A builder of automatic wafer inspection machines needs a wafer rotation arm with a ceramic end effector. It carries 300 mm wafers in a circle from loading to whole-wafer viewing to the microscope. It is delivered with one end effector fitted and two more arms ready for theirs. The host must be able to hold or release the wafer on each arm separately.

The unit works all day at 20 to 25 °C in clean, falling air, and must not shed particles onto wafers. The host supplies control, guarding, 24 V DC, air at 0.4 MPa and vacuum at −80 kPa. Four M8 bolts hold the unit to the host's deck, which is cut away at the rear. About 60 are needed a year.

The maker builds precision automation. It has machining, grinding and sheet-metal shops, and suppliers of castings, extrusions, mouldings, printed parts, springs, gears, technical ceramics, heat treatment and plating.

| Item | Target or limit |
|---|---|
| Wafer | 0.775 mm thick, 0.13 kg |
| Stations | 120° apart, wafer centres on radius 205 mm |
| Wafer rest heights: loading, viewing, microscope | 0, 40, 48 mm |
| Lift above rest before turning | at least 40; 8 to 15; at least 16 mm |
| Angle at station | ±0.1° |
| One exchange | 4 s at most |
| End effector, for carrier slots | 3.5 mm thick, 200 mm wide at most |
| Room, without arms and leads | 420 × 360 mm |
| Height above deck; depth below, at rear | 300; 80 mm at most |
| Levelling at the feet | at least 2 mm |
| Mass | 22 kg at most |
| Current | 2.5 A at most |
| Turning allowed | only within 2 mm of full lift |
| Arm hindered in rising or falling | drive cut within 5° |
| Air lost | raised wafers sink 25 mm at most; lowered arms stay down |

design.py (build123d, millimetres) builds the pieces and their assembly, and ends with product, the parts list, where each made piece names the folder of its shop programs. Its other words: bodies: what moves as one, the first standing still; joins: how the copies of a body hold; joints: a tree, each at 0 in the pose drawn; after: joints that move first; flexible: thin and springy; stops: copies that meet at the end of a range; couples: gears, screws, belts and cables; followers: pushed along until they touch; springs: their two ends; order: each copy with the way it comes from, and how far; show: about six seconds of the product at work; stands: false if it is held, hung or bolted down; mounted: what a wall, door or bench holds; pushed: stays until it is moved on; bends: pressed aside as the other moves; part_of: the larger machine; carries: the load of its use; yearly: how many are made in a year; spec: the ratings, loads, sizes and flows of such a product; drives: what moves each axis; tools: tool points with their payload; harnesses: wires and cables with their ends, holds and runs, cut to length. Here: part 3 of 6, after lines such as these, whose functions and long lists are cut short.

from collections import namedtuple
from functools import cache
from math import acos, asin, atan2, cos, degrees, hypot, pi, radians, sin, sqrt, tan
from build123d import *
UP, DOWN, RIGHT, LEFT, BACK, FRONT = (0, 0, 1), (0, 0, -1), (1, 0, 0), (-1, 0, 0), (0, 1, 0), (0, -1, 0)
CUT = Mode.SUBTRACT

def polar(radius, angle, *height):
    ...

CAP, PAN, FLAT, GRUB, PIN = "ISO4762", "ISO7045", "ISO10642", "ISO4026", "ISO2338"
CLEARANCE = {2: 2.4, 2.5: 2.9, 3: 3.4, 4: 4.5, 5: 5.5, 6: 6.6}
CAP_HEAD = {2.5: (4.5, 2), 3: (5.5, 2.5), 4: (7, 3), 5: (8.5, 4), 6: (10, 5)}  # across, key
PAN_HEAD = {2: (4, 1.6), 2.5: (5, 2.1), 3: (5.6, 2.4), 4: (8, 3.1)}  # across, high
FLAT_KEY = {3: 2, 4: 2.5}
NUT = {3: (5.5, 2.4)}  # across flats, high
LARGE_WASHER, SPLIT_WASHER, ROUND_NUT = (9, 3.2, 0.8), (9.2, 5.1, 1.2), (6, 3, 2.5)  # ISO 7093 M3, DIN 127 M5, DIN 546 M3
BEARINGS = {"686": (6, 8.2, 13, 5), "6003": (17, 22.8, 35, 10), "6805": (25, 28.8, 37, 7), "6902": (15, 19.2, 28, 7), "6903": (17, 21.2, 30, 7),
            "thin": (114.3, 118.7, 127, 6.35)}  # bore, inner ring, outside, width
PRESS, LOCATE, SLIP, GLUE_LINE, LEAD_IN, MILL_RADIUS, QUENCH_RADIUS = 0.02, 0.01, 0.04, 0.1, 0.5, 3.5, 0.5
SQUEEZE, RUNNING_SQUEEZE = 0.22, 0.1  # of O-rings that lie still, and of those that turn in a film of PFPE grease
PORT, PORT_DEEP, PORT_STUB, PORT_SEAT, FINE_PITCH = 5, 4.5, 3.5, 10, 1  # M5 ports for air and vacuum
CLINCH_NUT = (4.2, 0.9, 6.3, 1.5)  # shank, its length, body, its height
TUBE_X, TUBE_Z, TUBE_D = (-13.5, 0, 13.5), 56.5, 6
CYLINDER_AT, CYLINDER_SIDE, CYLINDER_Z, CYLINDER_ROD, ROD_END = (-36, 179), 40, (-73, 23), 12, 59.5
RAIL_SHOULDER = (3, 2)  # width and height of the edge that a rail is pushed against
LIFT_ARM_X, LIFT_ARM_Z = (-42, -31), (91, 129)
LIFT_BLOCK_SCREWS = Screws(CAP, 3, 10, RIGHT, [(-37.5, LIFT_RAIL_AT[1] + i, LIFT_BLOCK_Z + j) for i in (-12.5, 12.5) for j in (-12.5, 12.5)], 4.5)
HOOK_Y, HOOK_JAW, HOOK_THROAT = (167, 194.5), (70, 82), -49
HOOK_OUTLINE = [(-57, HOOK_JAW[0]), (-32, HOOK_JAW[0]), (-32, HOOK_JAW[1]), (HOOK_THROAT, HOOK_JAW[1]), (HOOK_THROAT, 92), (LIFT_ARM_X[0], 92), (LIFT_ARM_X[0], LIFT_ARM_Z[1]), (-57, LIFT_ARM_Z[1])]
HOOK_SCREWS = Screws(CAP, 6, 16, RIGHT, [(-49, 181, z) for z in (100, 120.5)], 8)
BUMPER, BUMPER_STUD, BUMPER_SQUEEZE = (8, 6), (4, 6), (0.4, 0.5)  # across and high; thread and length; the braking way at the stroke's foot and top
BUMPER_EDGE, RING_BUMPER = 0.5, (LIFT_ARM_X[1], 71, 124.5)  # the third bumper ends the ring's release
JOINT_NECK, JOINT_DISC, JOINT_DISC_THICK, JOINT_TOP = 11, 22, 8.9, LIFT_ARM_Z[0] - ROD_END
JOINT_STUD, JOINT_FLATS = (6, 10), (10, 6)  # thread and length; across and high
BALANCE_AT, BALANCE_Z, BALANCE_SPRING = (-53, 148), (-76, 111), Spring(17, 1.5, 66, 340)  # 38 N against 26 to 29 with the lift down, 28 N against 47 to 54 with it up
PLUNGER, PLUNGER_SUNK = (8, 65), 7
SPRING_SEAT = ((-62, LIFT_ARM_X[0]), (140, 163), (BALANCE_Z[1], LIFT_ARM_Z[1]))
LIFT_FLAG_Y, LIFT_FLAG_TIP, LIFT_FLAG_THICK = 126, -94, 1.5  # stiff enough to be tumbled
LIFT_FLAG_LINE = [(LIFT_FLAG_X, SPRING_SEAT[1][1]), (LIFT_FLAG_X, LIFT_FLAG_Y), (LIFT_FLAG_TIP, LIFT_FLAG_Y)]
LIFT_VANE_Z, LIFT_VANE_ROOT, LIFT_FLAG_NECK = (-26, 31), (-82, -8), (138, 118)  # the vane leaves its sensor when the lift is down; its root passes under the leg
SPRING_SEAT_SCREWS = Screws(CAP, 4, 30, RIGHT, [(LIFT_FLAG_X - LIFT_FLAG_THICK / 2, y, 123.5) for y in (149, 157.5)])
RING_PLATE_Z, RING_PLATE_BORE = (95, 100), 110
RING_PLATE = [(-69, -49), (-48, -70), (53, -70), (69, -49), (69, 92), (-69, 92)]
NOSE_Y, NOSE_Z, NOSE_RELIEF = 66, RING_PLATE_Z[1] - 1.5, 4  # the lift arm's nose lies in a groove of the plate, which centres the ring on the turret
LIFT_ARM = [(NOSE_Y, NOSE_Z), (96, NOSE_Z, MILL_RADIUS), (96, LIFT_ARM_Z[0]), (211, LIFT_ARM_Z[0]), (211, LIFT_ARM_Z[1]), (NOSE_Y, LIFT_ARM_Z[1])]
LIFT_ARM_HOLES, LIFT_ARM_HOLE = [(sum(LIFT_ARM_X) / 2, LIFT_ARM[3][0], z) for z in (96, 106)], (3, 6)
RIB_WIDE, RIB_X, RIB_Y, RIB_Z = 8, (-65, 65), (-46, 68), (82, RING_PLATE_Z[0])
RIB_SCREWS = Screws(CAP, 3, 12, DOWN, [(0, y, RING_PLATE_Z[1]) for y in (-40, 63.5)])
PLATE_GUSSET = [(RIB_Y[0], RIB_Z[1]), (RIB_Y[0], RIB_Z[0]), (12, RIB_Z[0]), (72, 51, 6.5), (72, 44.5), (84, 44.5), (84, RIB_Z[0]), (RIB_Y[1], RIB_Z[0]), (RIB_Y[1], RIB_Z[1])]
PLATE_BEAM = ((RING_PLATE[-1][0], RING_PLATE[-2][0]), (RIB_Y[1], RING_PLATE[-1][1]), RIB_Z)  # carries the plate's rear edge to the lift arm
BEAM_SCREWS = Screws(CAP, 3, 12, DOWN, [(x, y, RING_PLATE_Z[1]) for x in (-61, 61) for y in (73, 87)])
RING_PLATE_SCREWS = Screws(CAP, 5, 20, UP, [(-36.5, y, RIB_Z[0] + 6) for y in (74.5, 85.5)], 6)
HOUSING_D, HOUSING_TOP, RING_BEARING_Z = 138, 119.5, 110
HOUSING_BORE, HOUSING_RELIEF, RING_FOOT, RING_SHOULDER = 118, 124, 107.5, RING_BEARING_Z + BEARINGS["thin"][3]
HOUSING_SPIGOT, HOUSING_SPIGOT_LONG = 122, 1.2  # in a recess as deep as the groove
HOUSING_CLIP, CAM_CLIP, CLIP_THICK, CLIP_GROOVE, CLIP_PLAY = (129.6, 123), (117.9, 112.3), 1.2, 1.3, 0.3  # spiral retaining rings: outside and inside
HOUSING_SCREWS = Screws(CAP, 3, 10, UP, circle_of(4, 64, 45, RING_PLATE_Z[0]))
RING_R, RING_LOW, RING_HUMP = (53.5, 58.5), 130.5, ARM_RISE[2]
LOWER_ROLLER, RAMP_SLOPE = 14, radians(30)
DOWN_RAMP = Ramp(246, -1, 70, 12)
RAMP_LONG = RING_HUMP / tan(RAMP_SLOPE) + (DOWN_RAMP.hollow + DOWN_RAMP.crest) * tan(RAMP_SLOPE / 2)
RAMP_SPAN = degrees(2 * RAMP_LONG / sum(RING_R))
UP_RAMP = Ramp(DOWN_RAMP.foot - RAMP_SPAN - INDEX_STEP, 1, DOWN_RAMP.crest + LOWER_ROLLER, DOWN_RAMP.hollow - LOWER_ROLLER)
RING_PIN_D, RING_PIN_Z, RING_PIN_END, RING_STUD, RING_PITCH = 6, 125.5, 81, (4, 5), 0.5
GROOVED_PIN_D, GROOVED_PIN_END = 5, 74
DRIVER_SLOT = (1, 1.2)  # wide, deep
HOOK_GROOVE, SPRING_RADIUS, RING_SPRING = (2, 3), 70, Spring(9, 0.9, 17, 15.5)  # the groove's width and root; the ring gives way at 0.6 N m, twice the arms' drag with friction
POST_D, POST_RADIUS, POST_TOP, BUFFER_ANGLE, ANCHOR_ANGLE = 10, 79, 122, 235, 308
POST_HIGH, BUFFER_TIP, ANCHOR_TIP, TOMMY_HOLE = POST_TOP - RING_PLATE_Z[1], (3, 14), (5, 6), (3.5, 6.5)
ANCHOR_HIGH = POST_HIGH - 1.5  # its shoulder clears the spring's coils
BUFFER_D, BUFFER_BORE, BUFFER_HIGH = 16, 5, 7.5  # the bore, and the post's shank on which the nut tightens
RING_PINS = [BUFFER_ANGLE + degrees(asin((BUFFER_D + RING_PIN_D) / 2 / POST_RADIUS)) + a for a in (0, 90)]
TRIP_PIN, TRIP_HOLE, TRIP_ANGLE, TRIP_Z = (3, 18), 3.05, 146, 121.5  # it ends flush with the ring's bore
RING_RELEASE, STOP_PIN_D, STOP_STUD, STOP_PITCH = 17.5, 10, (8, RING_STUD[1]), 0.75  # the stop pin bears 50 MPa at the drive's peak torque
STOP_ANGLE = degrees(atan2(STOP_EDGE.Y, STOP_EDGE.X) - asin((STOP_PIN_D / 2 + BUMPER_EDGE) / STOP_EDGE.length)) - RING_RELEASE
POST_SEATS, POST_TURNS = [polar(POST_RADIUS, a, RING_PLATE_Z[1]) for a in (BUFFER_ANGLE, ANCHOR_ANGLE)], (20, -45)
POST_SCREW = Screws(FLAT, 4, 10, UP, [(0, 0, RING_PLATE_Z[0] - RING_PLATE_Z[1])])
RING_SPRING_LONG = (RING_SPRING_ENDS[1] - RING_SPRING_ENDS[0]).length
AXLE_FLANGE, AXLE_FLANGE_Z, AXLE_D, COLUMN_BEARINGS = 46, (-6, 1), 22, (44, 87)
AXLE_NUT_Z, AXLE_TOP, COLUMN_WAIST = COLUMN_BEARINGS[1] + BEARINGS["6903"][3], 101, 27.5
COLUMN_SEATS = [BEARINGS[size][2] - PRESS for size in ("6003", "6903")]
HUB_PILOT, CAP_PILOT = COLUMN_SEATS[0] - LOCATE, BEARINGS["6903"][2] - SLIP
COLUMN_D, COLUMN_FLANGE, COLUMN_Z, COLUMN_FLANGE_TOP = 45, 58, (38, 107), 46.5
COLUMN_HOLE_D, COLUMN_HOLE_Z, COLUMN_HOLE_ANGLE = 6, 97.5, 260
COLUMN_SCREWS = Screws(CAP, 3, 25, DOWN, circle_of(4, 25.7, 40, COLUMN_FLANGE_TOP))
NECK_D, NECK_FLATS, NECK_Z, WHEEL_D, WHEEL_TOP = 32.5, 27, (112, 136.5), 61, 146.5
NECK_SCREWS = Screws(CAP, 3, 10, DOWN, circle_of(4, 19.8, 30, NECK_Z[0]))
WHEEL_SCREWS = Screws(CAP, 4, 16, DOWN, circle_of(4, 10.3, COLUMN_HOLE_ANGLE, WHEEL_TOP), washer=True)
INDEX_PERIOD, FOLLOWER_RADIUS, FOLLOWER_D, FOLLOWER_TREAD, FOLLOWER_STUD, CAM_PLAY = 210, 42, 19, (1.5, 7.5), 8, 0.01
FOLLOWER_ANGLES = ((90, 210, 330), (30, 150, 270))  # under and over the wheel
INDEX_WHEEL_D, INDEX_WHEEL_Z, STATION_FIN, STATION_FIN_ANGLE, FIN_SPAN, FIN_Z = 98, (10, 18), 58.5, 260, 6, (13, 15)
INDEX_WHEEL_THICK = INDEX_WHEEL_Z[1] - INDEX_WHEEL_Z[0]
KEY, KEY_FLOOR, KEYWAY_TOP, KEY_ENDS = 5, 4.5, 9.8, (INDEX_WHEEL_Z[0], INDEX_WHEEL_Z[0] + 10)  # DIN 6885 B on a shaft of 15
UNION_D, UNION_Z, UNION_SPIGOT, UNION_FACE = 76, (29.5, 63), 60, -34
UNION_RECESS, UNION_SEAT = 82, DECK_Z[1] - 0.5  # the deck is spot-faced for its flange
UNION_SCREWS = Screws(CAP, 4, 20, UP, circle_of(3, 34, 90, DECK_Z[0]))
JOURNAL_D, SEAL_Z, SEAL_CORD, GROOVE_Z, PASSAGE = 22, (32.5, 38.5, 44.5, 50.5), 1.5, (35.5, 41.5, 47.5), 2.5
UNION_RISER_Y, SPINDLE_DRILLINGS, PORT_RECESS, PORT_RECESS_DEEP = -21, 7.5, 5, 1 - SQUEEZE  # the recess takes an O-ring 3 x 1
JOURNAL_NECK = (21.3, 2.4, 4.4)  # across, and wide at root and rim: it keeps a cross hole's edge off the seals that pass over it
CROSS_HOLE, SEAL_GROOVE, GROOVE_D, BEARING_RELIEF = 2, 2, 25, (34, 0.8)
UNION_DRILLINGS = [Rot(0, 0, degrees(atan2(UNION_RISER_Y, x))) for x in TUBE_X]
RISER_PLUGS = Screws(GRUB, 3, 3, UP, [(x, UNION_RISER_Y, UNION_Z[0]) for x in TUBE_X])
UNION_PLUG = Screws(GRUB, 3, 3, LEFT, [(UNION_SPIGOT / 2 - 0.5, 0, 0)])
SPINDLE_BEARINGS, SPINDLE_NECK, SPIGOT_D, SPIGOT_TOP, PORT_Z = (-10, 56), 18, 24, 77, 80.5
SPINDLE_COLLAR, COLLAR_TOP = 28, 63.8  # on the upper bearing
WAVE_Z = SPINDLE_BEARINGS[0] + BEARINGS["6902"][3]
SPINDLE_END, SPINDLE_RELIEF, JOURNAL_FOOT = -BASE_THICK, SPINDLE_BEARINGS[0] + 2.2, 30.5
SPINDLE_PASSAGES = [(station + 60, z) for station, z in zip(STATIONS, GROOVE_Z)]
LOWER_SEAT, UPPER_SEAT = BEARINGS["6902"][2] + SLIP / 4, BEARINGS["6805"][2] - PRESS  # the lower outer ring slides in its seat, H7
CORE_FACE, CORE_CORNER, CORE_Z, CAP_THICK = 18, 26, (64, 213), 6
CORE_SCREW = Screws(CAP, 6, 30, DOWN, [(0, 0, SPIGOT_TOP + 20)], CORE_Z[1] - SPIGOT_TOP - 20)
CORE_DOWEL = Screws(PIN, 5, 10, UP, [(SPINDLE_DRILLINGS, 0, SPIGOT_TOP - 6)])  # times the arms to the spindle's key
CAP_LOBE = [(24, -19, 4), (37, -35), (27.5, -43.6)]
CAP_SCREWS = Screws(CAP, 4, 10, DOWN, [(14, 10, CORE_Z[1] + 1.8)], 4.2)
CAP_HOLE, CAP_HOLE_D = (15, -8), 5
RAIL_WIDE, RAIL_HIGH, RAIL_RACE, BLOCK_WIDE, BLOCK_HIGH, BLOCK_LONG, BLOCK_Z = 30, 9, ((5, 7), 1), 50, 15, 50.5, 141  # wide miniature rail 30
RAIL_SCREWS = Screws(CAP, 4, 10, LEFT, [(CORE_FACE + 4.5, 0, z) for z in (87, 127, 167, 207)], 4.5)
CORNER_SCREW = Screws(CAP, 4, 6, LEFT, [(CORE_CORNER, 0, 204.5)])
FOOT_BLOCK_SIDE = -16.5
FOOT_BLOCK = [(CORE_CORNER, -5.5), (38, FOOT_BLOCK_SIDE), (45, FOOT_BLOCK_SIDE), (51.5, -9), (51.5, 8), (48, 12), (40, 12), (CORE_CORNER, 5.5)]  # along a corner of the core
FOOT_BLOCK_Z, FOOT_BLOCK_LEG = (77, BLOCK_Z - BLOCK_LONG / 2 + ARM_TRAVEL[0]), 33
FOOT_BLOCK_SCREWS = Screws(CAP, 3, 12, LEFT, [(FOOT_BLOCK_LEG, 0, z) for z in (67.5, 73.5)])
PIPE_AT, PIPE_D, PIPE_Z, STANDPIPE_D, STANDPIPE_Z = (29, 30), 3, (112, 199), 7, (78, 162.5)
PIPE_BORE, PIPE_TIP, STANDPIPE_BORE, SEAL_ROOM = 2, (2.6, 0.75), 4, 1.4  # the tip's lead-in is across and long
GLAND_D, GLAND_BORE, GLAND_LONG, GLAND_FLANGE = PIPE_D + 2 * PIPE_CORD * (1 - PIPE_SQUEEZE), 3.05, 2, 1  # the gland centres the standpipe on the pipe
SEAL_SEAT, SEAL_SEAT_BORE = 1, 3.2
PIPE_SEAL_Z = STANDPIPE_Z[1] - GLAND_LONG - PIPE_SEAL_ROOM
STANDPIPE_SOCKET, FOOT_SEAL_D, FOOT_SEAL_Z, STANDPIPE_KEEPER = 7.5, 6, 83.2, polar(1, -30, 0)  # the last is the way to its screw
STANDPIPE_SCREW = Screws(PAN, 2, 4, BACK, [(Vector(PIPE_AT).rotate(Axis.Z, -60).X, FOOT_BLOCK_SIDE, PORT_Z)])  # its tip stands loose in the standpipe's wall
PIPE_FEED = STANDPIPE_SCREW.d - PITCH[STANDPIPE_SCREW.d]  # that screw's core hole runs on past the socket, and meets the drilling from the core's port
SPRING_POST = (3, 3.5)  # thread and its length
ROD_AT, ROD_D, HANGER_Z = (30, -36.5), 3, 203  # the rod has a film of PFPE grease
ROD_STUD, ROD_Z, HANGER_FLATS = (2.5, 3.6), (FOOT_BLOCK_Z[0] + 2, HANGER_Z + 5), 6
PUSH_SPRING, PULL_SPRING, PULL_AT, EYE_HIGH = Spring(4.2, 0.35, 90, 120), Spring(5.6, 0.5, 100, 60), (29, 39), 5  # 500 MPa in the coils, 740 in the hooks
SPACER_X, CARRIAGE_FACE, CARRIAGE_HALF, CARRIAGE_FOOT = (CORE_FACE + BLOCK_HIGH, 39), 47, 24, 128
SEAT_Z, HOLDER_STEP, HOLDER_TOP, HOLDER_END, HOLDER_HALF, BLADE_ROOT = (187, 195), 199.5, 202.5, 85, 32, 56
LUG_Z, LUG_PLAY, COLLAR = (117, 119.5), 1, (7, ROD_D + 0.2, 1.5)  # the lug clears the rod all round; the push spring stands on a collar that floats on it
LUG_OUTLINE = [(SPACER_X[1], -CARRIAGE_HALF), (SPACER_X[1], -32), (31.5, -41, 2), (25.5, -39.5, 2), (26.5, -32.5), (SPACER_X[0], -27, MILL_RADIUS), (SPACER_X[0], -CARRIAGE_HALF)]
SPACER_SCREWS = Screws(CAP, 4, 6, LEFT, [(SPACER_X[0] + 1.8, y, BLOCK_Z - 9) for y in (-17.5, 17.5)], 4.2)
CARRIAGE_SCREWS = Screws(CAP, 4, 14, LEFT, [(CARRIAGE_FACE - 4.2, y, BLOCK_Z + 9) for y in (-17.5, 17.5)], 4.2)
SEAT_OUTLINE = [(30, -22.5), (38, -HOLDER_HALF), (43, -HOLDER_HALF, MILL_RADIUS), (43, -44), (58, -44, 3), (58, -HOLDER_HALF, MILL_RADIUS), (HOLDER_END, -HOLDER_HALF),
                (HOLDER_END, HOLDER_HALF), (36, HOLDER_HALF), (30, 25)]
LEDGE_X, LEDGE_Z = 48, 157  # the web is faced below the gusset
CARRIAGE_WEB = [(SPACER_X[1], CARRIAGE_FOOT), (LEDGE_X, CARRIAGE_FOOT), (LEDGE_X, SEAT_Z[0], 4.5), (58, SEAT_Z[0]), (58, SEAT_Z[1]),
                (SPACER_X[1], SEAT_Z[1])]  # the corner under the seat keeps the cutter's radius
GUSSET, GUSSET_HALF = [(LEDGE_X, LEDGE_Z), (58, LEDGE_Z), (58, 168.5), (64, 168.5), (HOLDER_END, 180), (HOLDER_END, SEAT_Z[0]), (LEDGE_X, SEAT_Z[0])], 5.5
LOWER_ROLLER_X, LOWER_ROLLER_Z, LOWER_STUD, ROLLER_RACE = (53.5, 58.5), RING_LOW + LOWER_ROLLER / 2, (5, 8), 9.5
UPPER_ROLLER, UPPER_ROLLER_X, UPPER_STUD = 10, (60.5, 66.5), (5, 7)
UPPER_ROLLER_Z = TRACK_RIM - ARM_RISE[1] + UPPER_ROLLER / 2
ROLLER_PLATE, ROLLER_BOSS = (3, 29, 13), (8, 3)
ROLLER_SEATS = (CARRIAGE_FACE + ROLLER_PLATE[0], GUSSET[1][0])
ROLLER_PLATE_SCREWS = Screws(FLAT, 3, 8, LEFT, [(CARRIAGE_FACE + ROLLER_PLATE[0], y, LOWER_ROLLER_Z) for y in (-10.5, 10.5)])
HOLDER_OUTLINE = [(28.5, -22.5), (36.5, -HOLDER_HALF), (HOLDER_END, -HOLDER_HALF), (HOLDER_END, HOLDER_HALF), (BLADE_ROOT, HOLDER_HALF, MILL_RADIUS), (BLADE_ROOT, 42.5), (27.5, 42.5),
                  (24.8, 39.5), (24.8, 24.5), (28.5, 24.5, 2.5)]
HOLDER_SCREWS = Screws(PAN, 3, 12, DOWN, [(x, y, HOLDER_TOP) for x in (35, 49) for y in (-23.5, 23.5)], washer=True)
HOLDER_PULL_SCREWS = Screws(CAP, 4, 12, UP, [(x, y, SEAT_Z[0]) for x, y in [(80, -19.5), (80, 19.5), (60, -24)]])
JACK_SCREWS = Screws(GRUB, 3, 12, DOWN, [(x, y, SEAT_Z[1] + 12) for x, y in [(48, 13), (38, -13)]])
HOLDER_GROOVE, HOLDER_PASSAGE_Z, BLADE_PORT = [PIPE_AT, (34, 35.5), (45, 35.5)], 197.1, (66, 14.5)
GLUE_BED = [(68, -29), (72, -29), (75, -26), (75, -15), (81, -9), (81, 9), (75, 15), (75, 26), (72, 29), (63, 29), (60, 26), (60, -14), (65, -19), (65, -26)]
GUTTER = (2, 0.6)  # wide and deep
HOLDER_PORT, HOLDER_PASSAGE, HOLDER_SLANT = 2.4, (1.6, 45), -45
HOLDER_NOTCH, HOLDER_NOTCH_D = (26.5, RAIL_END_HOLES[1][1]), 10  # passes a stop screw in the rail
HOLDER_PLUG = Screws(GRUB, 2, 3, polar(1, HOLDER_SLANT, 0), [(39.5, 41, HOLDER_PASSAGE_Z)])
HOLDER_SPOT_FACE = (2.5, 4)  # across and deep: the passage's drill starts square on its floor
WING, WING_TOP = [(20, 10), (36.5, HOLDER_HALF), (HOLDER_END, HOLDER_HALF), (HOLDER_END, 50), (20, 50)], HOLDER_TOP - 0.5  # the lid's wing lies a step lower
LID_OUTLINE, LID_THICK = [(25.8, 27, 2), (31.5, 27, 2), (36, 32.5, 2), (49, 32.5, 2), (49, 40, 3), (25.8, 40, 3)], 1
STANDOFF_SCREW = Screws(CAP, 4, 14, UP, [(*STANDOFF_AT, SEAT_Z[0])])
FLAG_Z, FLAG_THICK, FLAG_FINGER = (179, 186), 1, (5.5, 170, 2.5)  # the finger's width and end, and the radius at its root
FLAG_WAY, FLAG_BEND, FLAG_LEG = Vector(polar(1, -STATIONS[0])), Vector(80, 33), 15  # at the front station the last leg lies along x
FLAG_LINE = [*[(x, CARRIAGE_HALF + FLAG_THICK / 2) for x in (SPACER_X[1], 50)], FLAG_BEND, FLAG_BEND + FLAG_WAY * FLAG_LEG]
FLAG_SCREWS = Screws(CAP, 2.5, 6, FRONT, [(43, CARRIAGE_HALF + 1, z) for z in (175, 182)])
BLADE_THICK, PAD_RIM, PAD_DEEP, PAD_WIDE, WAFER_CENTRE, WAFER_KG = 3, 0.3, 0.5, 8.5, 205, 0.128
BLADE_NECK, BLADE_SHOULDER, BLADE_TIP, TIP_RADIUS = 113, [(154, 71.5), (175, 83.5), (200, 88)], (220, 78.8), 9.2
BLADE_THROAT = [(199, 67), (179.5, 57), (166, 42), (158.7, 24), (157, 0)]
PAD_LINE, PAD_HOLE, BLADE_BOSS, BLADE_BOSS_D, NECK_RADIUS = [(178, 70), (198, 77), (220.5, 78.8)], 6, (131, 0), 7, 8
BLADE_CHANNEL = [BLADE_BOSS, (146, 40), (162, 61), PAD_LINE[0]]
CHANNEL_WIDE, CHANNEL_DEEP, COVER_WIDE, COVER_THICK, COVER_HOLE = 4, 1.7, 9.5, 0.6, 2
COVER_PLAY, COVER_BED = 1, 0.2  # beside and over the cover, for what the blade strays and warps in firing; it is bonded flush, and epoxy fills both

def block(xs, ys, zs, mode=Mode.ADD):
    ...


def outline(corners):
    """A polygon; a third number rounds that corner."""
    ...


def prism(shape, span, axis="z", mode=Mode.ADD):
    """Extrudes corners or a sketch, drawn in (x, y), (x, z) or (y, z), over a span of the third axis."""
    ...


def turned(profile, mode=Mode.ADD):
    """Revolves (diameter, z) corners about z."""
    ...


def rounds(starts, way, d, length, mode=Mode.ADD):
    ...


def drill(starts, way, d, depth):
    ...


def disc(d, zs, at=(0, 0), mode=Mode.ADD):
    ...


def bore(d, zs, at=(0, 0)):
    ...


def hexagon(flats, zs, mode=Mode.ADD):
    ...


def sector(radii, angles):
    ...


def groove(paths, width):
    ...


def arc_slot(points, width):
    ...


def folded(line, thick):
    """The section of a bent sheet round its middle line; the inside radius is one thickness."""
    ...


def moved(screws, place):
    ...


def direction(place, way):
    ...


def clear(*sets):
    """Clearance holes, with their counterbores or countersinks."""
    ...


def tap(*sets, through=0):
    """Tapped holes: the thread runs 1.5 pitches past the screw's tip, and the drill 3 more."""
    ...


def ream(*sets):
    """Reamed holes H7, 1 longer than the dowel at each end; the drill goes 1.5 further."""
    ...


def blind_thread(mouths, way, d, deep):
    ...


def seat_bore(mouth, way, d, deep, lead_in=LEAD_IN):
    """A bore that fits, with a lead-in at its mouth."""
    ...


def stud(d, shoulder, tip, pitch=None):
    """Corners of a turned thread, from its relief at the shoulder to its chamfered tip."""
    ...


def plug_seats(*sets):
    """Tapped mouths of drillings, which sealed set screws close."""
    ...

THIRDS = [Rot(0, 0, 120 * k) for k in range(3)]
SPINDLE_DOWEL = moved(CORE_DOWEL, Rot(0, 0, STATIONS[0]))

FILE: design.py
def make_column():
    foot, top = COLUMN_Z
    with BuildPart() as p:
        turned([(COLUMN_WAIST, foot), (COLUMN_FLANGE, foot), (COLUMN_FLANGE, COLUMN_FLANGE_TOP - 0.3), (COLUMN_FLANGE - 0.6, COLUMN_FLANGE_TOP), (COLUMN_D, COLUMN_FLANGE_TOP),
                (COLUMN_D, top - 0.3), (COLUMN_D - 0.6, top), (COLUMN_WAIST, top)])
        seat_bore((0, 0, foot), UP, COLUMN_SEATS[0], COLUMN_BEARINGS[0] + BEARINGS["6003"][3] - foot)
        seat_bore((0, 0, top), DOWN, COLUMN_SEATS[1], top - COLUMN_BEARINGS[1], 0.3)
        drill([(0, 0, COLUMN_HOLE_Z)], polar(1, COLUMN_HOLE_ANGLE, 0), COLUMN_HOLE_D, COLUMN_D)  # a pin goes in here to hold the lock nut
        clear(COLUMN_SCREWS)
        tap(NECK_SCREWS)
    return p.part


def make_column_cap():
    end = COLUMN_Z[1] - 3
    with BuildPart() as p:
        turned([(0, end), (CAP_PILOT - 2 * LEAD_IN, end), (CAP_PILOT, end + LEAD_IN), (CAP_PILOT, COLUMN_Z[1]), (COLUMN_D, COLUMN_Z[1]), (COLUMN_D, NECK_Z[0] - 0.3),
                (COLUMN_D - 0.6, NECK_Z[0]), (NECK_D, NECK_Z[0]), (NECK_D, NECK_Z[1]), (0, NECK_Z[1])])
        with PolarLocations(NECK_FLATS / 2, 4, COLUMN_HOLE_ANGLE):  # spanner flats
            block((0, NECK_D), (-NECK_D, NECK_D), NECK_Z, CUT)
        clear(NECK_SCREWS)
        tap(WHEEL_SCREWS)
    return p.part


def make_hand_wheel():
    with BuildPart() as p:
        disc(WHEEL_D, (NECK_Z[1], WHEEL_TOP))
        chamfer(p.edges().filter_by(GeomType.CIRCLE), 0.5)
        clear(WHEEL_SCREWS)
    return p.part


def make_index_wheel():
    with BuildSketch() as finned:
        Circle(INDEX_WHEEL_D / 2)
        add(sector((FOLLOWER_RADIUS, STATION_FIN), (STATION_FIN_ANGLE - FIN_SPAN / 2, STATION_FIN_ANGLE + FIN_SPAN / 2)))  # the one flag for home: arm 1 at the front
        fillet([v for v in finned.vertices() if hypot(v.X, v.Y) < STATION_FIN - 1 and abs(v.Y) > 1], MILL_RADIUS)
    with BuildPart() as p:
        disc(INDEX_WHEEL_D, INDEX_WHEEL_Z)
        prism(finned.sketch, FIN_Z)
        seat_bore((0, 0, INDEX_WHEEL_Z[1]), DOWN, BEARINGS["6902"][0], INDEX_WHEEL_THICK)
        block((0, KEYWAY_TOP), (-KEY / 2, KEY / 2), INDEX_WHEEL_Z, CUT)
        drill([polar(FOLLOWER_RADIUS, a, INDEX_WHEEL_Z[0]) for row in FOLLOWER_ANGLES for a in row], UP, FOLLOWER_STUD, INDEX_WHEEL_THICK)
    return p.part


# ======== Spindle, union and turret
def make_spindle():
    low, high, spigot = BEARINGS["6902"][0], BEARINGS["6805"][0], SPIGOT_D - LOCATE
    neck, root, rim = JOURNAL_NECK
    necks = [corner for z in GROOVE_Z for corner in ((JOURNAL_D, z - rim / 2), (neck, z - root / 2), (neck, z + root / 2), (JOURNAL_D, z + rim / 2))]
    with BuildPart() as p:
        turned([(0, SPINDLE_END), *stud(low, SPINDLE_RELIEF, SPINDLE_END, FINE_PITCH)[::-1], (low, SPINDLE_RELIEF), (low, INDEX_WHEEL_Z[1]), (SPINDLE_NECK, INDEX_WHEEL_Z[1]),
                (SPINDLE_NECK, JOURNAL_FOOT - 4), (JOURNAL_D, JOURNAL_FOOT), *necks, (JOURNAL_D, SPINDLE_BEARINGS[1]), (high, SPINDLE_BEARINGS[1]), (high, UNION_Z[1]),
                (SPINDLE_COLLAR, UNION_Z[1]), (SPINDLE_COLLAR, COLLAR_TOP), (spigot, COLLAR_TOP), (spigot, SPIGOT_TOP - 1), (SPIGOT_D - 0.6, SPIGOT_TOP), (0, SPIGOT_TOP)])
        prism(groove([[(0, z) for z in KEY_ENDS]], KEY), (KEY_FLOOR, SPINDLE_NECK / 2), "x", CUT)
        for angle, z in SPINDLE_PASSAGES:  # one vacuum passage for each arm
            mouth = polar(SPINDLE_DRILLINGS, angle, SPIGOT_TOP)
            drill([mouth], DOWN, PORT_RECESS, PORT_RECESS_DEEP)
            drill([mouth], DOWN, PASSAGE, SPIGOT_TOP - z + 2)
            drill([polar(SPINDLE_DRILLINGS, angle, z)], polar(1, angle, 0), CROSS_HOLE, SPIGOT_D / 2)
        tap(CORE_SCREW)
        ream(SPINDLE_DOWEL)
    return p.part


def make_rotary_union():
    spigot = UNION_SPIGOT - SLIP
    with BuildPart() as p:
        turned([(JOURNAL_D + 0.2, UNION_Z[0]), (spigot - 2 * LEAD_IN, UNION_Z[0]), (spigot, UNION_Z[0] + LEAD_IN), (spigot, UNION_SEAT), (UNION_D, UNION_SEAT),
                (UNION_D, UNION_Z[1] - 0.5), (UNION_D - 1, UNION_Z[1]), (JOURNAL_D + 0.2, UNION_Z[1])])
        seat_bore((0, 0, UNION_Z[1]), DOWN, UPPER_SEAT, BEARINGS["6805"][3])
        bore(BEARING_RELIEF[0], (SPINDLE_BEARINGS[1] - BEARING_RELIEF[1], UNION_Z[1]))
        for z in SEAL_Z:
            bore(JOURNAL_D + 2 * SEAL_CORD * (1 - RUNNING_SQUEEZE), (z - SEAL_GROOVE / 2, z + SEAL_GROOVE / 2))
        for x, z, turn in zip(TUBE_X, GROOVE_Z, UNION_DRILLINGS):
            bore(GROOVE_D, (z - PASSAGE / 2, z + PASSAGE / 2))
            drill([(x, UNION_FACE, TUBE_Z)], FRONT, PORT_SEAT, UNION_D / 2)
            blind_thread([(x, UNION_FACE, TUBE_Z)], BACK, PORT, PORT_DEEP)
            drill([(x, UNION_FACE, TUBE_Z)], BACK, CROSS_HOLE, UNION_RISER_Y - UNION_FACE)
            drill([(x, UNION_RISER_Y, UNION_Z[0])], UP, PASSAGE, TUBE_Z + 1.5 - UNION_Z[0])
            drill([(0, 0, z)], (x, UNION_RISER_Y, 0), CROSS_HOLE, UNION_SPIGOT / 2)
            blind_thread([(turn * Pos(UNION_SPIGOT / 2, 0, z)).position], direction(turn, LEFT), UNION_PLUG.d, 5.5)
        plug_seats(RISER_PLUGS)
        tap(UNION_SCREWS)
    return p.part


def make_turret_core():
    lip = CORE_FACE + RAIL_SHOULDER[1]
    lip_end, face_end = ((CORE_CORNER - x * cos(pi / 3)) / sin(pi / 3) for x in (lip, CORE_FACE))
    side = [(lip, -lip_end), (lip, -RAIL_WIDE / 2), (CORE_FACE, -RAIL_WIDE / 2), (CORE_FACE, face_end)]  # a rail's shoulder and seat
    with BuildPart() as p:
        prism([tuple((third * Pos(x, y)).position)[:2] for third in THIRDS for x, y in side], CORE_Z)
        seat_bore((0, 0, CORE_Z[0]), UP, SPIGOT_D, SPIGOT_TOP - CORE_Z[0])
        clear(CORE_SCREW)
        ream(CORE_DOWEL)
        for third in THIRDS:
            corner = third * Rot(0, 0, 60)
            tap(moved(RAIL_SCREWS, third), moved(CAP_SCREWS, third), moved(FOOT_BLOCK_SCREWS, corner), moved(CORNER_SCREW, corner))
            drill([(corner * Pos(SPINDLE_DRILLINGS, 0, SPIGOT_TOP)).position], UP, PASSAGE, PORT_Z + 1.5 - SPIGOT_TOP)
            drill([(corner * Pos(SPINDLE_DRILLINGS, 0, PORT_Z)).position], direction(corner, RIGHT), CROSS_HOLE, CORE_CORNER)
    return p.part


def make_turret_cap():
    zs = (CORE_Z[1], CORE_Z[1] + CAP_THICK)
    with BuildPart() as p:
        prism([(*tuple((third * Pos(x, y)).position)[:2], *radius) for third in THIRDS for x, y, *radius in CAP_LOBE[::-1]], zs)
        drill([(third * Pos(*CAP_HOLE, zs[0])).position for third in THIRDS], UP, CAP_HOLE_D, CAP_THICK)
        blind_thread([(third * Pos(*ROD_AT, zs[0])).position for third in THIRDS], UP, ROD_STUD[0], ROD_STUD[1] + 0.7)
        clear(*[moved(CAP_SCREWS, third) for third in THIRDS])
    return p.part


def on_corner(at):
    return tuple((Rot(0, 0, -60) * Pos(*at)).position)[:2]


def make_foot_block():
    top, pipe = FOOT_BLOCK_Z[1], on_corner(PIPE_AT)
    with BuildPart() as p:
        prism(FOOT_BLOCK, FOOT_BLOCK_Z)
        block((CORE_CORNER, FOOT_BLOCK_LEG), (FOOT_BLOCK[0][1], FOOT_BLOCK[-1][1]), (CORE_Z[0], FOOT_BLOCK_Z[0]))
        seat_bore((*pipe, top), DOWN, STANDPIPE_SOCKET, top - STANDPIPE_Z[0])
        tap(STANDPIPE_SCREW, through=1)
        drill(STANDPIPE_SCREW.seats, BACK, PIPE_FEED, -FOOT_BLOCK_SIDE)
        drill([(CORE_CORNER, 0, PORT_Z)], RIGHT, CROSS_HOLE, pipe[0] + CROSS_HOLE / 2 - CORE_CORNER)
        drill([(CORE_CORNER, 0, PORT_Z)], RIGHT, PORT_RECESS, PORT_RECESS_DEEP)
        bore(SPRING_POST[0], FOOT_BLOCK_Z, on_corner(PULL_AT))
        bore(ROD_D + 0.1, FOOT_BLOCK_Z, on_corner(tuple((THIRDS[1] * Pos(*ROD_AT)).position)))
        clear(FOOT_BLOCK_SCREWS)
    return p.part


def make_standpipe():
    (foot, top), low, high = STANDPIPE_Z, FOOT_SEAL_Z - SEAL_ROOM / 2, FOOT_SEAL_Z + SEAL_ROOM / 2
    with BuildPart() as p:
        turned([(STANDPIPE_BORE, foot), (STANDPIPE_D - 1.5, foot), (STANDPIPE_D, foot + 0.75), (STANDPIPE_D, low), (FOOT_SEAL_D, low), (FOOT_SEAL_D, high), (STANDPIPE_D, high),
                (STANDPIPE_D, top - 0.3), (STANDPIPE_D - 0.6, top), (STANDPIPE_BORE, top)])
        seat_bore((0, 0, top), DOWN, GLAND_D, top - PIPE_SEAL_Z + SEAL_SEAT, 0.2)
        for way in (STANDPIPE_KEEPER, -Vector(STANDPIPE_KEEPER)):  # one wall takes the screw's tip, the other passes the vacuum
            drill([(0, 0, PORT_Z)], way, CLEARANCE[STANDPIPE_SCREW.d], STANDPIPE_D)
    return p.part

def make_pipe_gland():
    """A flanged bush; it is prised out by its flange to renew the seal."""
    shank, top = GLAND_D + 2 * PRESS, GLAND_LONG + GLAND_FLANGE
    with BuildPart() as p:
        turned([(GLAND_BORE, 0), (shank, 0), (shank, GLAND_LONG), (STANDPIPE_D, GLAND_LONG), (STANDPIPE_D, top), (GLAND_BORE, top)])
    return p.part


def make_seal_seat():
    return make_sleeve(GLAND_D - SLIP, SEAL_SEAT_BORE, SEAL_SEAT)


def make_spring_rod():
    with BuildPart() as p:
        disc(ROD_D, ROD_Z)
    return p.part


def make_rod_hanger():
    (d, long), top = ROD_STUD, CORE_Z[1]
    with BuildPart() as p:
        hexagon(HANGER_FLATS, (HANGER_Z, top))
        turned([(0, top), *stud(d, top, top + long), (0, top + long)])
        bore(ROD_D + 0.05, (HANGER_Z, ROD_Z[1] + 0.5))
    return p.part


# ======== Arms
def make_carriage_spacer():
    with BuildPart() as p:
        block(SPACER_X, (-CARRIAGE_HALF, CARRIAGE_HALF), (LUG_Z[0], SEAT_Z[0]))
        prism(LUG_OUTLINE, LUG_Z)
        fillet(p.edges().sort_by_distance((sum(SPACER_X) / 2, -CARRIAGE_HALF, LUG_Z[1]))[0], MILL_RADIUS)
        bore(ROD_D + 2 * LUG_PLAY, LUG_Z, ROD_AT)
        clear(SPACER_SCREWS, CARRIAGE_SCREWS)
    return p.part


def make_spring_collar():
    return make_sleeve(*COLLAR)


def make_arm_carriage(faced=True):
    with BuildPart() as p:
        prism(CARRIAGE_WEB, (-CARRIAGE_HALF, CARRIAGE_HALF), "y")
        if faced:
            block((CARRIAGE_FACE, LEDGE_X), (-CARRIAGE_HALF, CARRIAGE_HALF), (CARRIAGE_FOOT, LEDGE_Z), CUT)
        prism(SEAT_OUTLINE, SEAT_Z)
        prism(GUSSET, (-GUSSET_HALF, GUSSET_HALF), "y")
        blind_thread([(ROLLER_SEATS[1], 0, UPPER_ROLLER_Z)], LEFT, UPPER_STUD[0], UPPER_STUD[1] + 2)
        drill([(CARRIAGE_FACE, 0, LOWER_ROLLER_Z)], LEFT, ROLLER_BOSS[0] + 0.5, CARRIAGE_FACE - SPACER_X[1])
        clear(CARRIAGE_SCREWS, HOLDER_PULL_SCREWS, STANDOFF_SCREW)
        tap(ROLLER_PLATE_SCREWS, through=3)
        tap(HOLDER_SCREWS, FLAG_SCREWS)
    return p.part


def make_roller_plate():
    thick, wide, high = ROLLER_PLATE
    with BuildPart() as p:
        rounds([(CARRIAGE_FACE, 0, LOWER_ROLLER_Z)], RIGHT, wide + 1, thick)
        block((CARRIAGE_FACE, CARRIAGE_FACE + thick), (-wide, wide), (LOWER_ROLLER_Z - high / 2, LOWER_ROLLER_Z + high / 2), Mode.INTERSECT)
        rounds([(CARRIAGE_FACE, 0, LOWER_ROLLER_Z)], LEFT, *ROLLER_BOSS)
        drill([(ROLLER_SEATS[0], 0, LOWER_ROLLER_Z)], LEFT, *LOWER_STUD)
        clear(ROLLER_PLATE_SCREWS)
    return p.part


def make_blade_holder():
    end = Vector(*HOLDER_GROOVE[-1])
    with BuildPart() as p:
        prism(HOLDER_OUTLINE, (SEAT_Z[1], HOLDER_TOP))
        block((BLADE_ROOT, HOLDER_END), (-50, 50), (HOLDER_STEP, HOLDER_TOP), CUT)
        prism(GLUE_BED, (HOLDER_STEP - GLUE_LINE, HOLDER_TOP), mode=CUT)
        prism(groove([GLUE_BED + GLUE_BED[:1]], GUTTER[0]), (HOLDER_STEP - GUTTER[1], HOLDER_TOP), mode=CUT)
        bore(PORT_RECESS, (HOLDER_STEP - PORT_RECESS_DEEP, HOLDER_TOP), BLADE_PORT)  # its O-ring seals the port and keeps the glue out
        bore(HOLDER_NOTCH_D, (SEAT_Z[1], HOLDER_TOP), HOLDER_NOTCH)
        prism(WING, (WING_TOP, HOLDER_TOP), mode=CUT)
        prism(LID_OUTLINE, (WING_TOP - LID_THICK, WING_TOP), mode=CUT)
        prism(groove([HOLDER_GROOVE], PASSAGE), (PIPE_Z[1], HOLDER_TOP), mode=CUT)
        bore(PIPE_D + 0.05, (SEAT_Z[1], PIPE_Z[1]), PIPE_AT)
        blind_thread([(*PULL_AT, SEAT_Z[1])], UP, SPRING_POST[0], SPRING_POST[1] + 0.8)
        for at in (HOLDER_GROOVE[-1], BLADE_PORT):
            bore(HOLDER_PORT, (HOLDER_PASSAGE_Z - 1, HOLDER_TOP), at)
        drill([(*BLADE_PORT, HOLDER_PASSAGE_Z)], end - Vector(*BLADE_PORT), *HOLDER_PASSAGE)
        drill(HOLDER_PLUG.seats, -Vector(HOLDER_PLUG.way), *HOLDER_SPOT_FACE)
        plug_seats(HOLDER_PLUG)
        clear(HOLDER_SCREWS)
        tap(JACK_SCREWS, HOLDER_PULL_SCREWS, through=2)
    return p.part


def make_holder_lid():
    with BuildPart() as p:
        prism(offset(outline(LID_OUTLINE), -0.1, mode=Mode.PRIVATE), (WING_TOP - LID_THICK, WING_TOP))
    return p.part


def make_arm_flag():
    finger, across = FLAG_LINE[-1] - FLAG_WAY * FLAG_FINGER[0], FLAG_WAY.rotate(Axis.Z, 90) * 5
    with BuildPart() as p:
        prism(folded(FLAG_LINE, FLAG_THICK), (FLAG_FINGER[1], FLAG_Z[1]))
        prism([(CARRIAGE_FACE, 0), (HOLDER_END, 0), tuple(finger - across)[:2], tuple(finger + across)[:2], (CARRIAGE_FACE, HOLDER_HALF)], (FLAG_FINGER[1], FLAG_Z[0]), mode=CUT)
        fillet(p.edges().sort_by_distance((finger.X, finger.Y, FLAG_Z[0]))[0], FLAG_FINGER[2])
        clear(FLAG_SCREWS)
    return p.part


def mirrored(points):
    return [(x, -y) for x, y in points]


def blade_outline():
    (x, y), neck = BLADE_TIP, (BLADE_NECK, HOLDER_HALF)
    with BuildSketch() as sketch:
        with BuildLine():
            FilletPolyline((BLADE_ROOT, HOLDER_HALF), neck, BLADE_SHOULDER[0], radius=NECK_RADIUS)
            Spline(BLADE_SHOULDER, tangents=[Vector(BLADE_SHOULDER[0]) - Vector(neck), (1, 0)])
            Line(BLADE_SHOULDER[-1], (x, y + TIP_RADIUS))
            ThreePointArc((x, y + TIP_RADIUS), (x + TIP_RADIUS, y), (x, y - TIP_RADIUS))
            Spline((x, y - TIP_RADIUS), *BLADE_THROAT, tangents=[(-1, 0), (0, -1)])
            mirror(about=Plane.XZ)
            Line((BLADE_ROOT, HOLDER_HALF), (BLADE_ROOT, -HOLDER_HALF))
        make_face()
    return sketch.sketch


def blade_channel(width):
    return groove([[BLADE_PORT, (HOLDER_END, 0), BLADE_BOSS], BLADE_CHANNEL, mirrored(BLADE_CHANNEL)], width)


def make_blade():
    top = BLADE_THICK + PAD_RIM
    with BuildPart() as p:
        prism(blade_outline(), (0, BLADE_THICK))
        disc(BLADE_BOSS_D, (BLADE_THICK, top), BLADE_BOSS)
        for line in (PAD_LINE, mirrored(PAD_LINE)):  # suction pads
            prism(arc_slot(line, PAD_WIDE + 2), (BLADE_THICK, top))
            prism(arc_slot(line, PAD_WIDE), (BLADE_THICK - PAD_DEEP, top), mode=CUT)
            bore(PAD_HOLE, (0, top), line[0])
        prism(blade_channel(COVER_WIDE + 2 * COVER_PLAY), (0, COVER_THICK + COVER_BED), mode=CUT)
        prism(blade_channel(CHANNEL_WIDE), (0, CHANNEL_DEEP), mode=CUT)
    return p.part


def make_channel_cover():
    with BuildPart() as p:
        prism(blade_channel(COVER_WIDE), (0, COVER_THICK))
        bore(COVER_HOLE, (0, COVER_THICK), BLADE_PORT)
    return p.part


# ======== Lift and ring cam
def make_lift_arm():
    with BuildPart() as p:
        prism(LIFT_ARM, LIFT_ARM_X, "x")
        drill(LIFT_ARM_HOLES, FRONT, *LIFT_ARM_HOLE)
        drill([RING_BUMPER], LEFT, BUMPER_STUD[0], LIFT_ARM_X[1] - LIFT_ARM_X[0])
        clear(LIFT_BLOCK_SCREWS)
        tap(HOOK_SCREWS, SPRING_SEAT_SCREWS, through=2)
        tap(RING_PLATE_SCREWS)
    return p.part


def make_rod_hook():
    with BuildPart() as p:
        prism(HOOK_OUTLINE, HOOK_Y, "y")
        prism(groove([[CYLINDER_AT, (0, CYLINDER_AT[1])]], JOINT_NECK + 0.8), HOOK_JAW, mode=CUT)
        clear(HOOK_SCREWS)
    return p.part


def make_rod_joint():
    (d, long), (flats, high), under = JOINT_STUD, JOINT_FLATS, JOINT_TOP - JOINT_DISC_THICK
    with BuildPart() as p:
        turned([(0, JOINT_TOP), (JOINT_DISC - 1, JOINT_TOP), (JOINT_DISC, JOINT_TOP - 0.5), (JOINT_DISC, under), (JOINT_NECK, under), (JOINT_NECK, 0), *stud(d, 0, -long), (0, -long)])
        for side in (-1, 1):
            block((side * flats / 2, side * JOINT_NECK), (-JOINT_NECK, JOINT_NECK), (0, high), CUT)
    return p.part


def make_spring_seat():
    with BuildPart() as p:
        block(*SPRING_SEAT)
        seat_bore((*BALANCE_AT, BALANCE_Z[1]), UP, PLUNGER[0], PLUNGER_SUNK)
        clear(SPRING_SEAT_SCREWS)
    return p.part


def make_lift_flag():
    (foot, tip), top = LIFT_VANE_Z, LIFT_ARM_Z[1]
    xs, ys = (LIFT_FLAG_TIP, 0), (0, LIFT_FLAG_LINE[0][1])
    with BuildPart() as p:
        prism(folded(LIFT_FLAG_LINE, LIFT_FLAG_THICK), (foot, top))
        block(xs, (LIFT_FLAG_NECK[0], ys[1]), (foot, LIFT_FLAG_NECK[1]), CUT)
        block((LIFT_VANE_ROOT[0], 0), (0, LIFT_FLAG_Y + 2 * LIFT_FLAG_THICK), (LIFT_VANE_ROOT[1], top), CUT)
        block((LIFT_FLAG_TIP, LIFT_VANE_ROOT[0]), ys, (tip, top), CUT)
        clear(SPRING_SEAT_SCREWS)
    return p.part


def make_ring_plate():
    left, right, zs = LIFT_ARM_X[0] - LOCATE, LIFT_ARM_X[1] + LOCATE, (NOSE_Z, RING_PLATE_Z[1])
    with BuildPart() as p:
        prism(RING_PLATE, RING_PLATE_Z)
        bore(RING_PLATE_BORE, RING_PLATE_Z)
        bore(HOUSING_SPIGOT, zs)
        block((left, right), (NOSE_Y, RING_PLATE[-1][1]), zs, CUT)
        for x in (left + NOSE_RELIEF / 2, right - NOSE_RELIEF / 2):  # these clear the nose's corners
            bore(NOSE_RELIEF, zs, (x, NOSE_Y))
        clear(RING_PLATE_SCREWS, BEAM_SCREWS, HOUSING_SCREWS, *[moved(RIB_SCREWS, Pos(x, 0)) for x in RIB_X], *[moved(POST_SCREW, Pos(seat)) for seat in POST_SEATS])
    return p.part


def make_plate_rib():
    with BuildPart() as p:
        block((-RIB_WIDE / 2, RIB_WIDE / 2), RIB_Y, RIB_Z)
        tap(RIB_SCREWS)
    return p.part


def make_plate_gusset():
    """The right rib; its heel bears under the beam."""
    with BuildPart() as p:
        prism(PLATE_GUSSET, (-RIB_WIDE / 2, RIB_WIDE / 2), "x")
        drill([(-RIB_WIDE / 2, RIB_Y[1] + MILL_RADIUS, RIB_Z[0])], RIGHT, 2 * MILL_RADIUS, RIB_WIDE)  # clears the beam's edge
        tap(RIB_SCREWS)
    return p.part


def make_plate_beam():
    with BuildPart() as p:
        block(*PLATE_BEAM)
        clear(RING_PLATE_SCREWS)
        tap(BEAM_SCREWS)
    return p.part


def make_ring_housing():
    seat, foot = BEARINGS["thin"][2] - PRESS, RING_PLATE_Z[1]
    spigot, end = HOUSING_SPIGOT - SLIP, foot - HOUSING_SPIGOT_LONG
    with BuildPart() as p:
        turned([(HOUSING_BORE, end), (spigot - 0.4, end), (spigot, end + 0.2), (spigot, foot), (HOUSING_D - 1, foot), (HOUSING_D, foot + 0.5), (HOUSING_D, HOUSING_TOP - 1),
                (HOUSING_D - 2, HOUSING_TOP), (HOUSING_BORE, HOUSING_TOP)])
        seat_bore((0, 0, HOUSING_TOP), DOWN, seat, HOUSING_TOP - RING_BEARING_Z)
        bore(HOUSING_RELIEF, (RING_FOOT, RING_BEARING_Z))  # the shoulder touches the outer ring only
        bore(HOUSING_CLIP[0], (RING_SHOULDER, RING_SHOULDER + CLIP_GROOVE))
        tap(HOUSING_SCREWS)
    return p.part


def ramp_rise(ramp, u):
    """A ramp's height at u of its length: a hollow arc, a straight slope and a crest arc."""
    run, left = u * RAMP_LONG, (1 - u) * RAMP_LONG
    if left < ramp.crest * sin(RAMP_SLOPE):
        return RING_HUMP - ramp.crest + sqrt(ramp.crest ** 2 - left ** 2)
    curved = min(run, ramp.hollow * sin(RAMP_SLOPE))
    return ramp.hollow - sqrt(ramp.hollow ** 2 - curved ** 2) + (run - curved) * tan(RAMP_SLOPE)


def ramp_sections(ramp, count=25):
    """Radial sections of the room above a ramp."""
    inside, outside, top = RING_R[0] - 2, RING_R[1] + 2, RING_LOW + RING_HUMP + 3
    floors = [(ramp.foot + ramp.way * RAMP_SPAN * k / count, RING_LOW + ramp_rise(ramp, k / count)) for k in range(count + 1)]
    return [Rot(0, 0, angle) * (Plane.XZ * outline([(inside, z), (outside, z), (outside, top), (inside, top)])) for angle, z in floors]


def make_ring_cam():
    (inside, outside), seat, lip = (2 * r for r in RING_R), BEARINGS["thin"][0] + PRESS, RING_BEARING_Z - CLIP_GROOVE
    high, radii, root = RING_LOW + RING_HUMP, (RING_R[0] - 3, RING_R[1] + 3), CAM_CLIP[1] - CLIP_PLAY
    with BuildPart() as p:
        turned([(inside, RING_FOOT), (seat - 2 * LEAD_IN, RING_FOOT), (seat, RING_FOOT + LEAD_IN), (seat, lip), (root, lip), (root, RING_BEARING_Z), (seat, RING_BEARING_Z),
                (seat, RING_SHOULDER), (outside, RING_SHOULDER), (outside, high + 1), (inside, high + 1)])
        for ramp in (DOWN_RAMP, UP_RAMP):
            loft(ramp_sections(ramp), mode=CUT)
        prism(sector(radii, (DOWN_RAMP.foot, UP_RAMP.foot + 360)), (RING_LOW, high + 2), mode=CUT)
        prism(sector(radii, (UP_RAMP.foot + RAMP_SPAN, DOWN_RAMP.foot - RAMP_SPAN)), (high, high + 2), mode=CUT)
        for angle, z, d in [*[(a, RING_PIN_Z, RING_STUD[0]) for a in RING_PINS], (STOP_ANGLE, RING_PIN_Z, STOP_STUD[0]), (TRIP_ANGLE, TRIP_Z, TRIP_HOLE)]:
            drill([polar(radii[0], angle, z)], polar(1, angle, 0), d, 10)
    return p.part


def hook_groove(d, z):
    """Corners of the groove in which a spring's hook lies, from the top down."""
    wide, root = HOOK_GROOVE
    return [(d, z + wide / 2), (root, z + wide / 2), (root, z - wide / 2), (d, z - wide / 2)]


def make_ring_pin(across=RING_PIN_D, end=RING_PIN_END, waist=(), foot=RING_STUD, pitch=RING_PITCH):
    (d, deep), long = foot, end - RING_R[1]
    with BuildPart() as p:
        turned([(0, long), (across - 0.6, long), (across, long - 0.3), *waist, (across, 0), *stud(d, 0, -deep, pitch), (0, -deep)])
        block((-across, across), (-DRIVER_SLOT[0] / 2, DRIVER_SLOT[0] / 2), (long - DRIVER_SLOT[1], long), CUT)
    return p.part


def make_grooved_ring_pin():
    return make_ring_pin(GROOVED_PIN_D, GROOVED_PIN_END, hook_groove(GROOVED_PIN_D, SPRING_RADIUS - RING_R[1]))


def make_stop_pin():
    return make_ring_pin(STOP_PIN_D, foot=STOP_STUD, pitch=STOP_PITCH)


def make_ring_post(tip, high=POST_HIGH):
    """A post with the corners of its tip, from the top down."""
    hole, hole_z = TOMMY_HOLE
    with BuildPart() as p:
        turned([(0, tip[0][1]), *tip, (tip[-1][0], high), (POST_D - 0.6, high), (POST_D, high - 0.3), (POST_D, 0), (0, 0)])
        tap(POST_SCREW)
        seat_bore((0, -POST_D / 2, hole_z), BACK, hole, POST_D)
    return p.part


def make_buffer_post():
    (d, long), shoulder = BUFFER_TIP, POST_HIGH + BUFFER_HIGH
    return make_ring_post([*stud(d, shoulder, POST_HIGH + long)[::-1], (BUFFER_BORE, shoulder)])


def make_anchor_post():
    d, top = ANCHOR_TIP[0], POST_HIGH + ANCHOR_TIP[1]
    return make_ring_post([(d - 0.7, top), (d, top - 0.35), *hook_groove(d, RING_PIN_Z - RING_PLATE_Z[1])], ANCHOR_HIGH)


def make_buffer():
    return make_sleeve(BUFFER_D, BUFFER_BORE, BUFFER_HIGH)


def make_sleeve(outside, inside, long):
    with BuildPart() as p:
        disc(outside, (0, long))
        bore(inside, (0, long))
    return p.part


def make_spring(spring, long):
    """The sleeve that a coil spring fills as it is fitted."""
    return make_sleeve(spring.outside, spring.outside - 2 * spring.wire, long)


def make_balance_spring():
    return make_spring(BALANCE_SPRING, BALANCE_Z[1] - BALANCE_Z[0])


def make_ring_spring():
    return make_spring(RING_SPRING, RING_SPRING_LONG)


def make_axle_spacer():
    """As long as the column is between its shoulders."""
    return make_sleeve(AXLE_D - 1, BEARINGS["6003"][0] + 0.2, COLUMN_BEARINGS[1] - COLUMN_BEARINGS[0] - BEARINGS["6003"][3])


def make_spindle_spacer():
    return make_sleeve(SPINDLE_NECK, BEARINGS["6902"][0] + 0.1, INDEX_WHEEL_Z[0] - WAVE_Z)


def make_vacuum_pipe():
    (tip, lead_in), long = PIPE_TIP, PIPE_Z[1] - PIPE_Z[0]
    with BuildPart() as p:
        turned([(PIPE_BORE, 0), (tip, 0), (PIPE_D, lead_in), (PIPE_D, long), (PIPE_BORE, long)])
    return p.part


# ======== Bought parts
@cache
def make_screw(standard, d, length):
    with BuildPart() as p:
        shank = [(0, -length), (0.76 * d, -length), (d, 0.12 * d - length)]
        if standard == CAP:
            head, key = CAP_HEAD[d]
            turned([*shank, (d, 0), (head, 0), (head, 0.9 * d), (0.9 * head, d), (0, d)])
            hexagon(key, (0.45 * d, d), CUT)
        elif standard == PAN:
            head, high = PAN_HEAD[d]
            turned([*shank, (d, 0), (head, 0), (head, high, 0.6 * high), (0, high)])
            for a, b in ((0.28 * head, 0.11 * d), (0.11 * d, 0.28 * head)):
                block((-a, a), (-b, b), (0.4 * high, high), CUT)
        elif standard == FLAT:
            turned([*shank, (d, -0.62 * d), (2.24 * d, 0), (0, 0)])
            hexagon(FLAT_KEY[d], (-0.44 * d, 0), CUT)
        else:
            turned([*shank, (d, 0), (0, 0)])
            hexagon(d / 2, (-min(2, length / 2), 0), CUT)
    return p.part


def make_nut(d):
    with BuildPart() as p:
        hexagon(NUT[d][0], (0, NUT[d][1]))
        bore(d, (0, NUT[d][1]))
    return p.part


def make_round_nut():
    (outside, d, high), (slot, deep) = ROUND_NUT, DRIVER_SLOT
    with BuildPart() as p:
        turned([(d, 0), (outside, 0), (outside, high - 0.3), (outside - 0.6, high), (d, high)])
        block((-outside, outside), (-slot / 2, slot / 2), (high - deep, high), CUT)
    return p.part


def make_split_washer():
    outside, inside, thick = SPLIT_WASHER
    with BuildPart() as p:
        prism(sector((inside / 2, outside / 2), (4, 356)), (0, thick))
    return p.part


def make_lift_bumper():
    (across, high), (d, long) = BUMPER, BUMPER_STUD
    with BuildPart() as p:
        turned([(0, -long), (d, -long), (d, 0), (across, 0), (across, high, BUMPER_EDGE), (0, high)])
    return p.part


def make_clinch_nut():
    shank, long, body, high = CLINCH_NUT
    with BuildPart() as p:
        turned([(3, -long), (shank, -long), (shank, 0), (body, 0), (body, high), (3, high)])
    return p.part
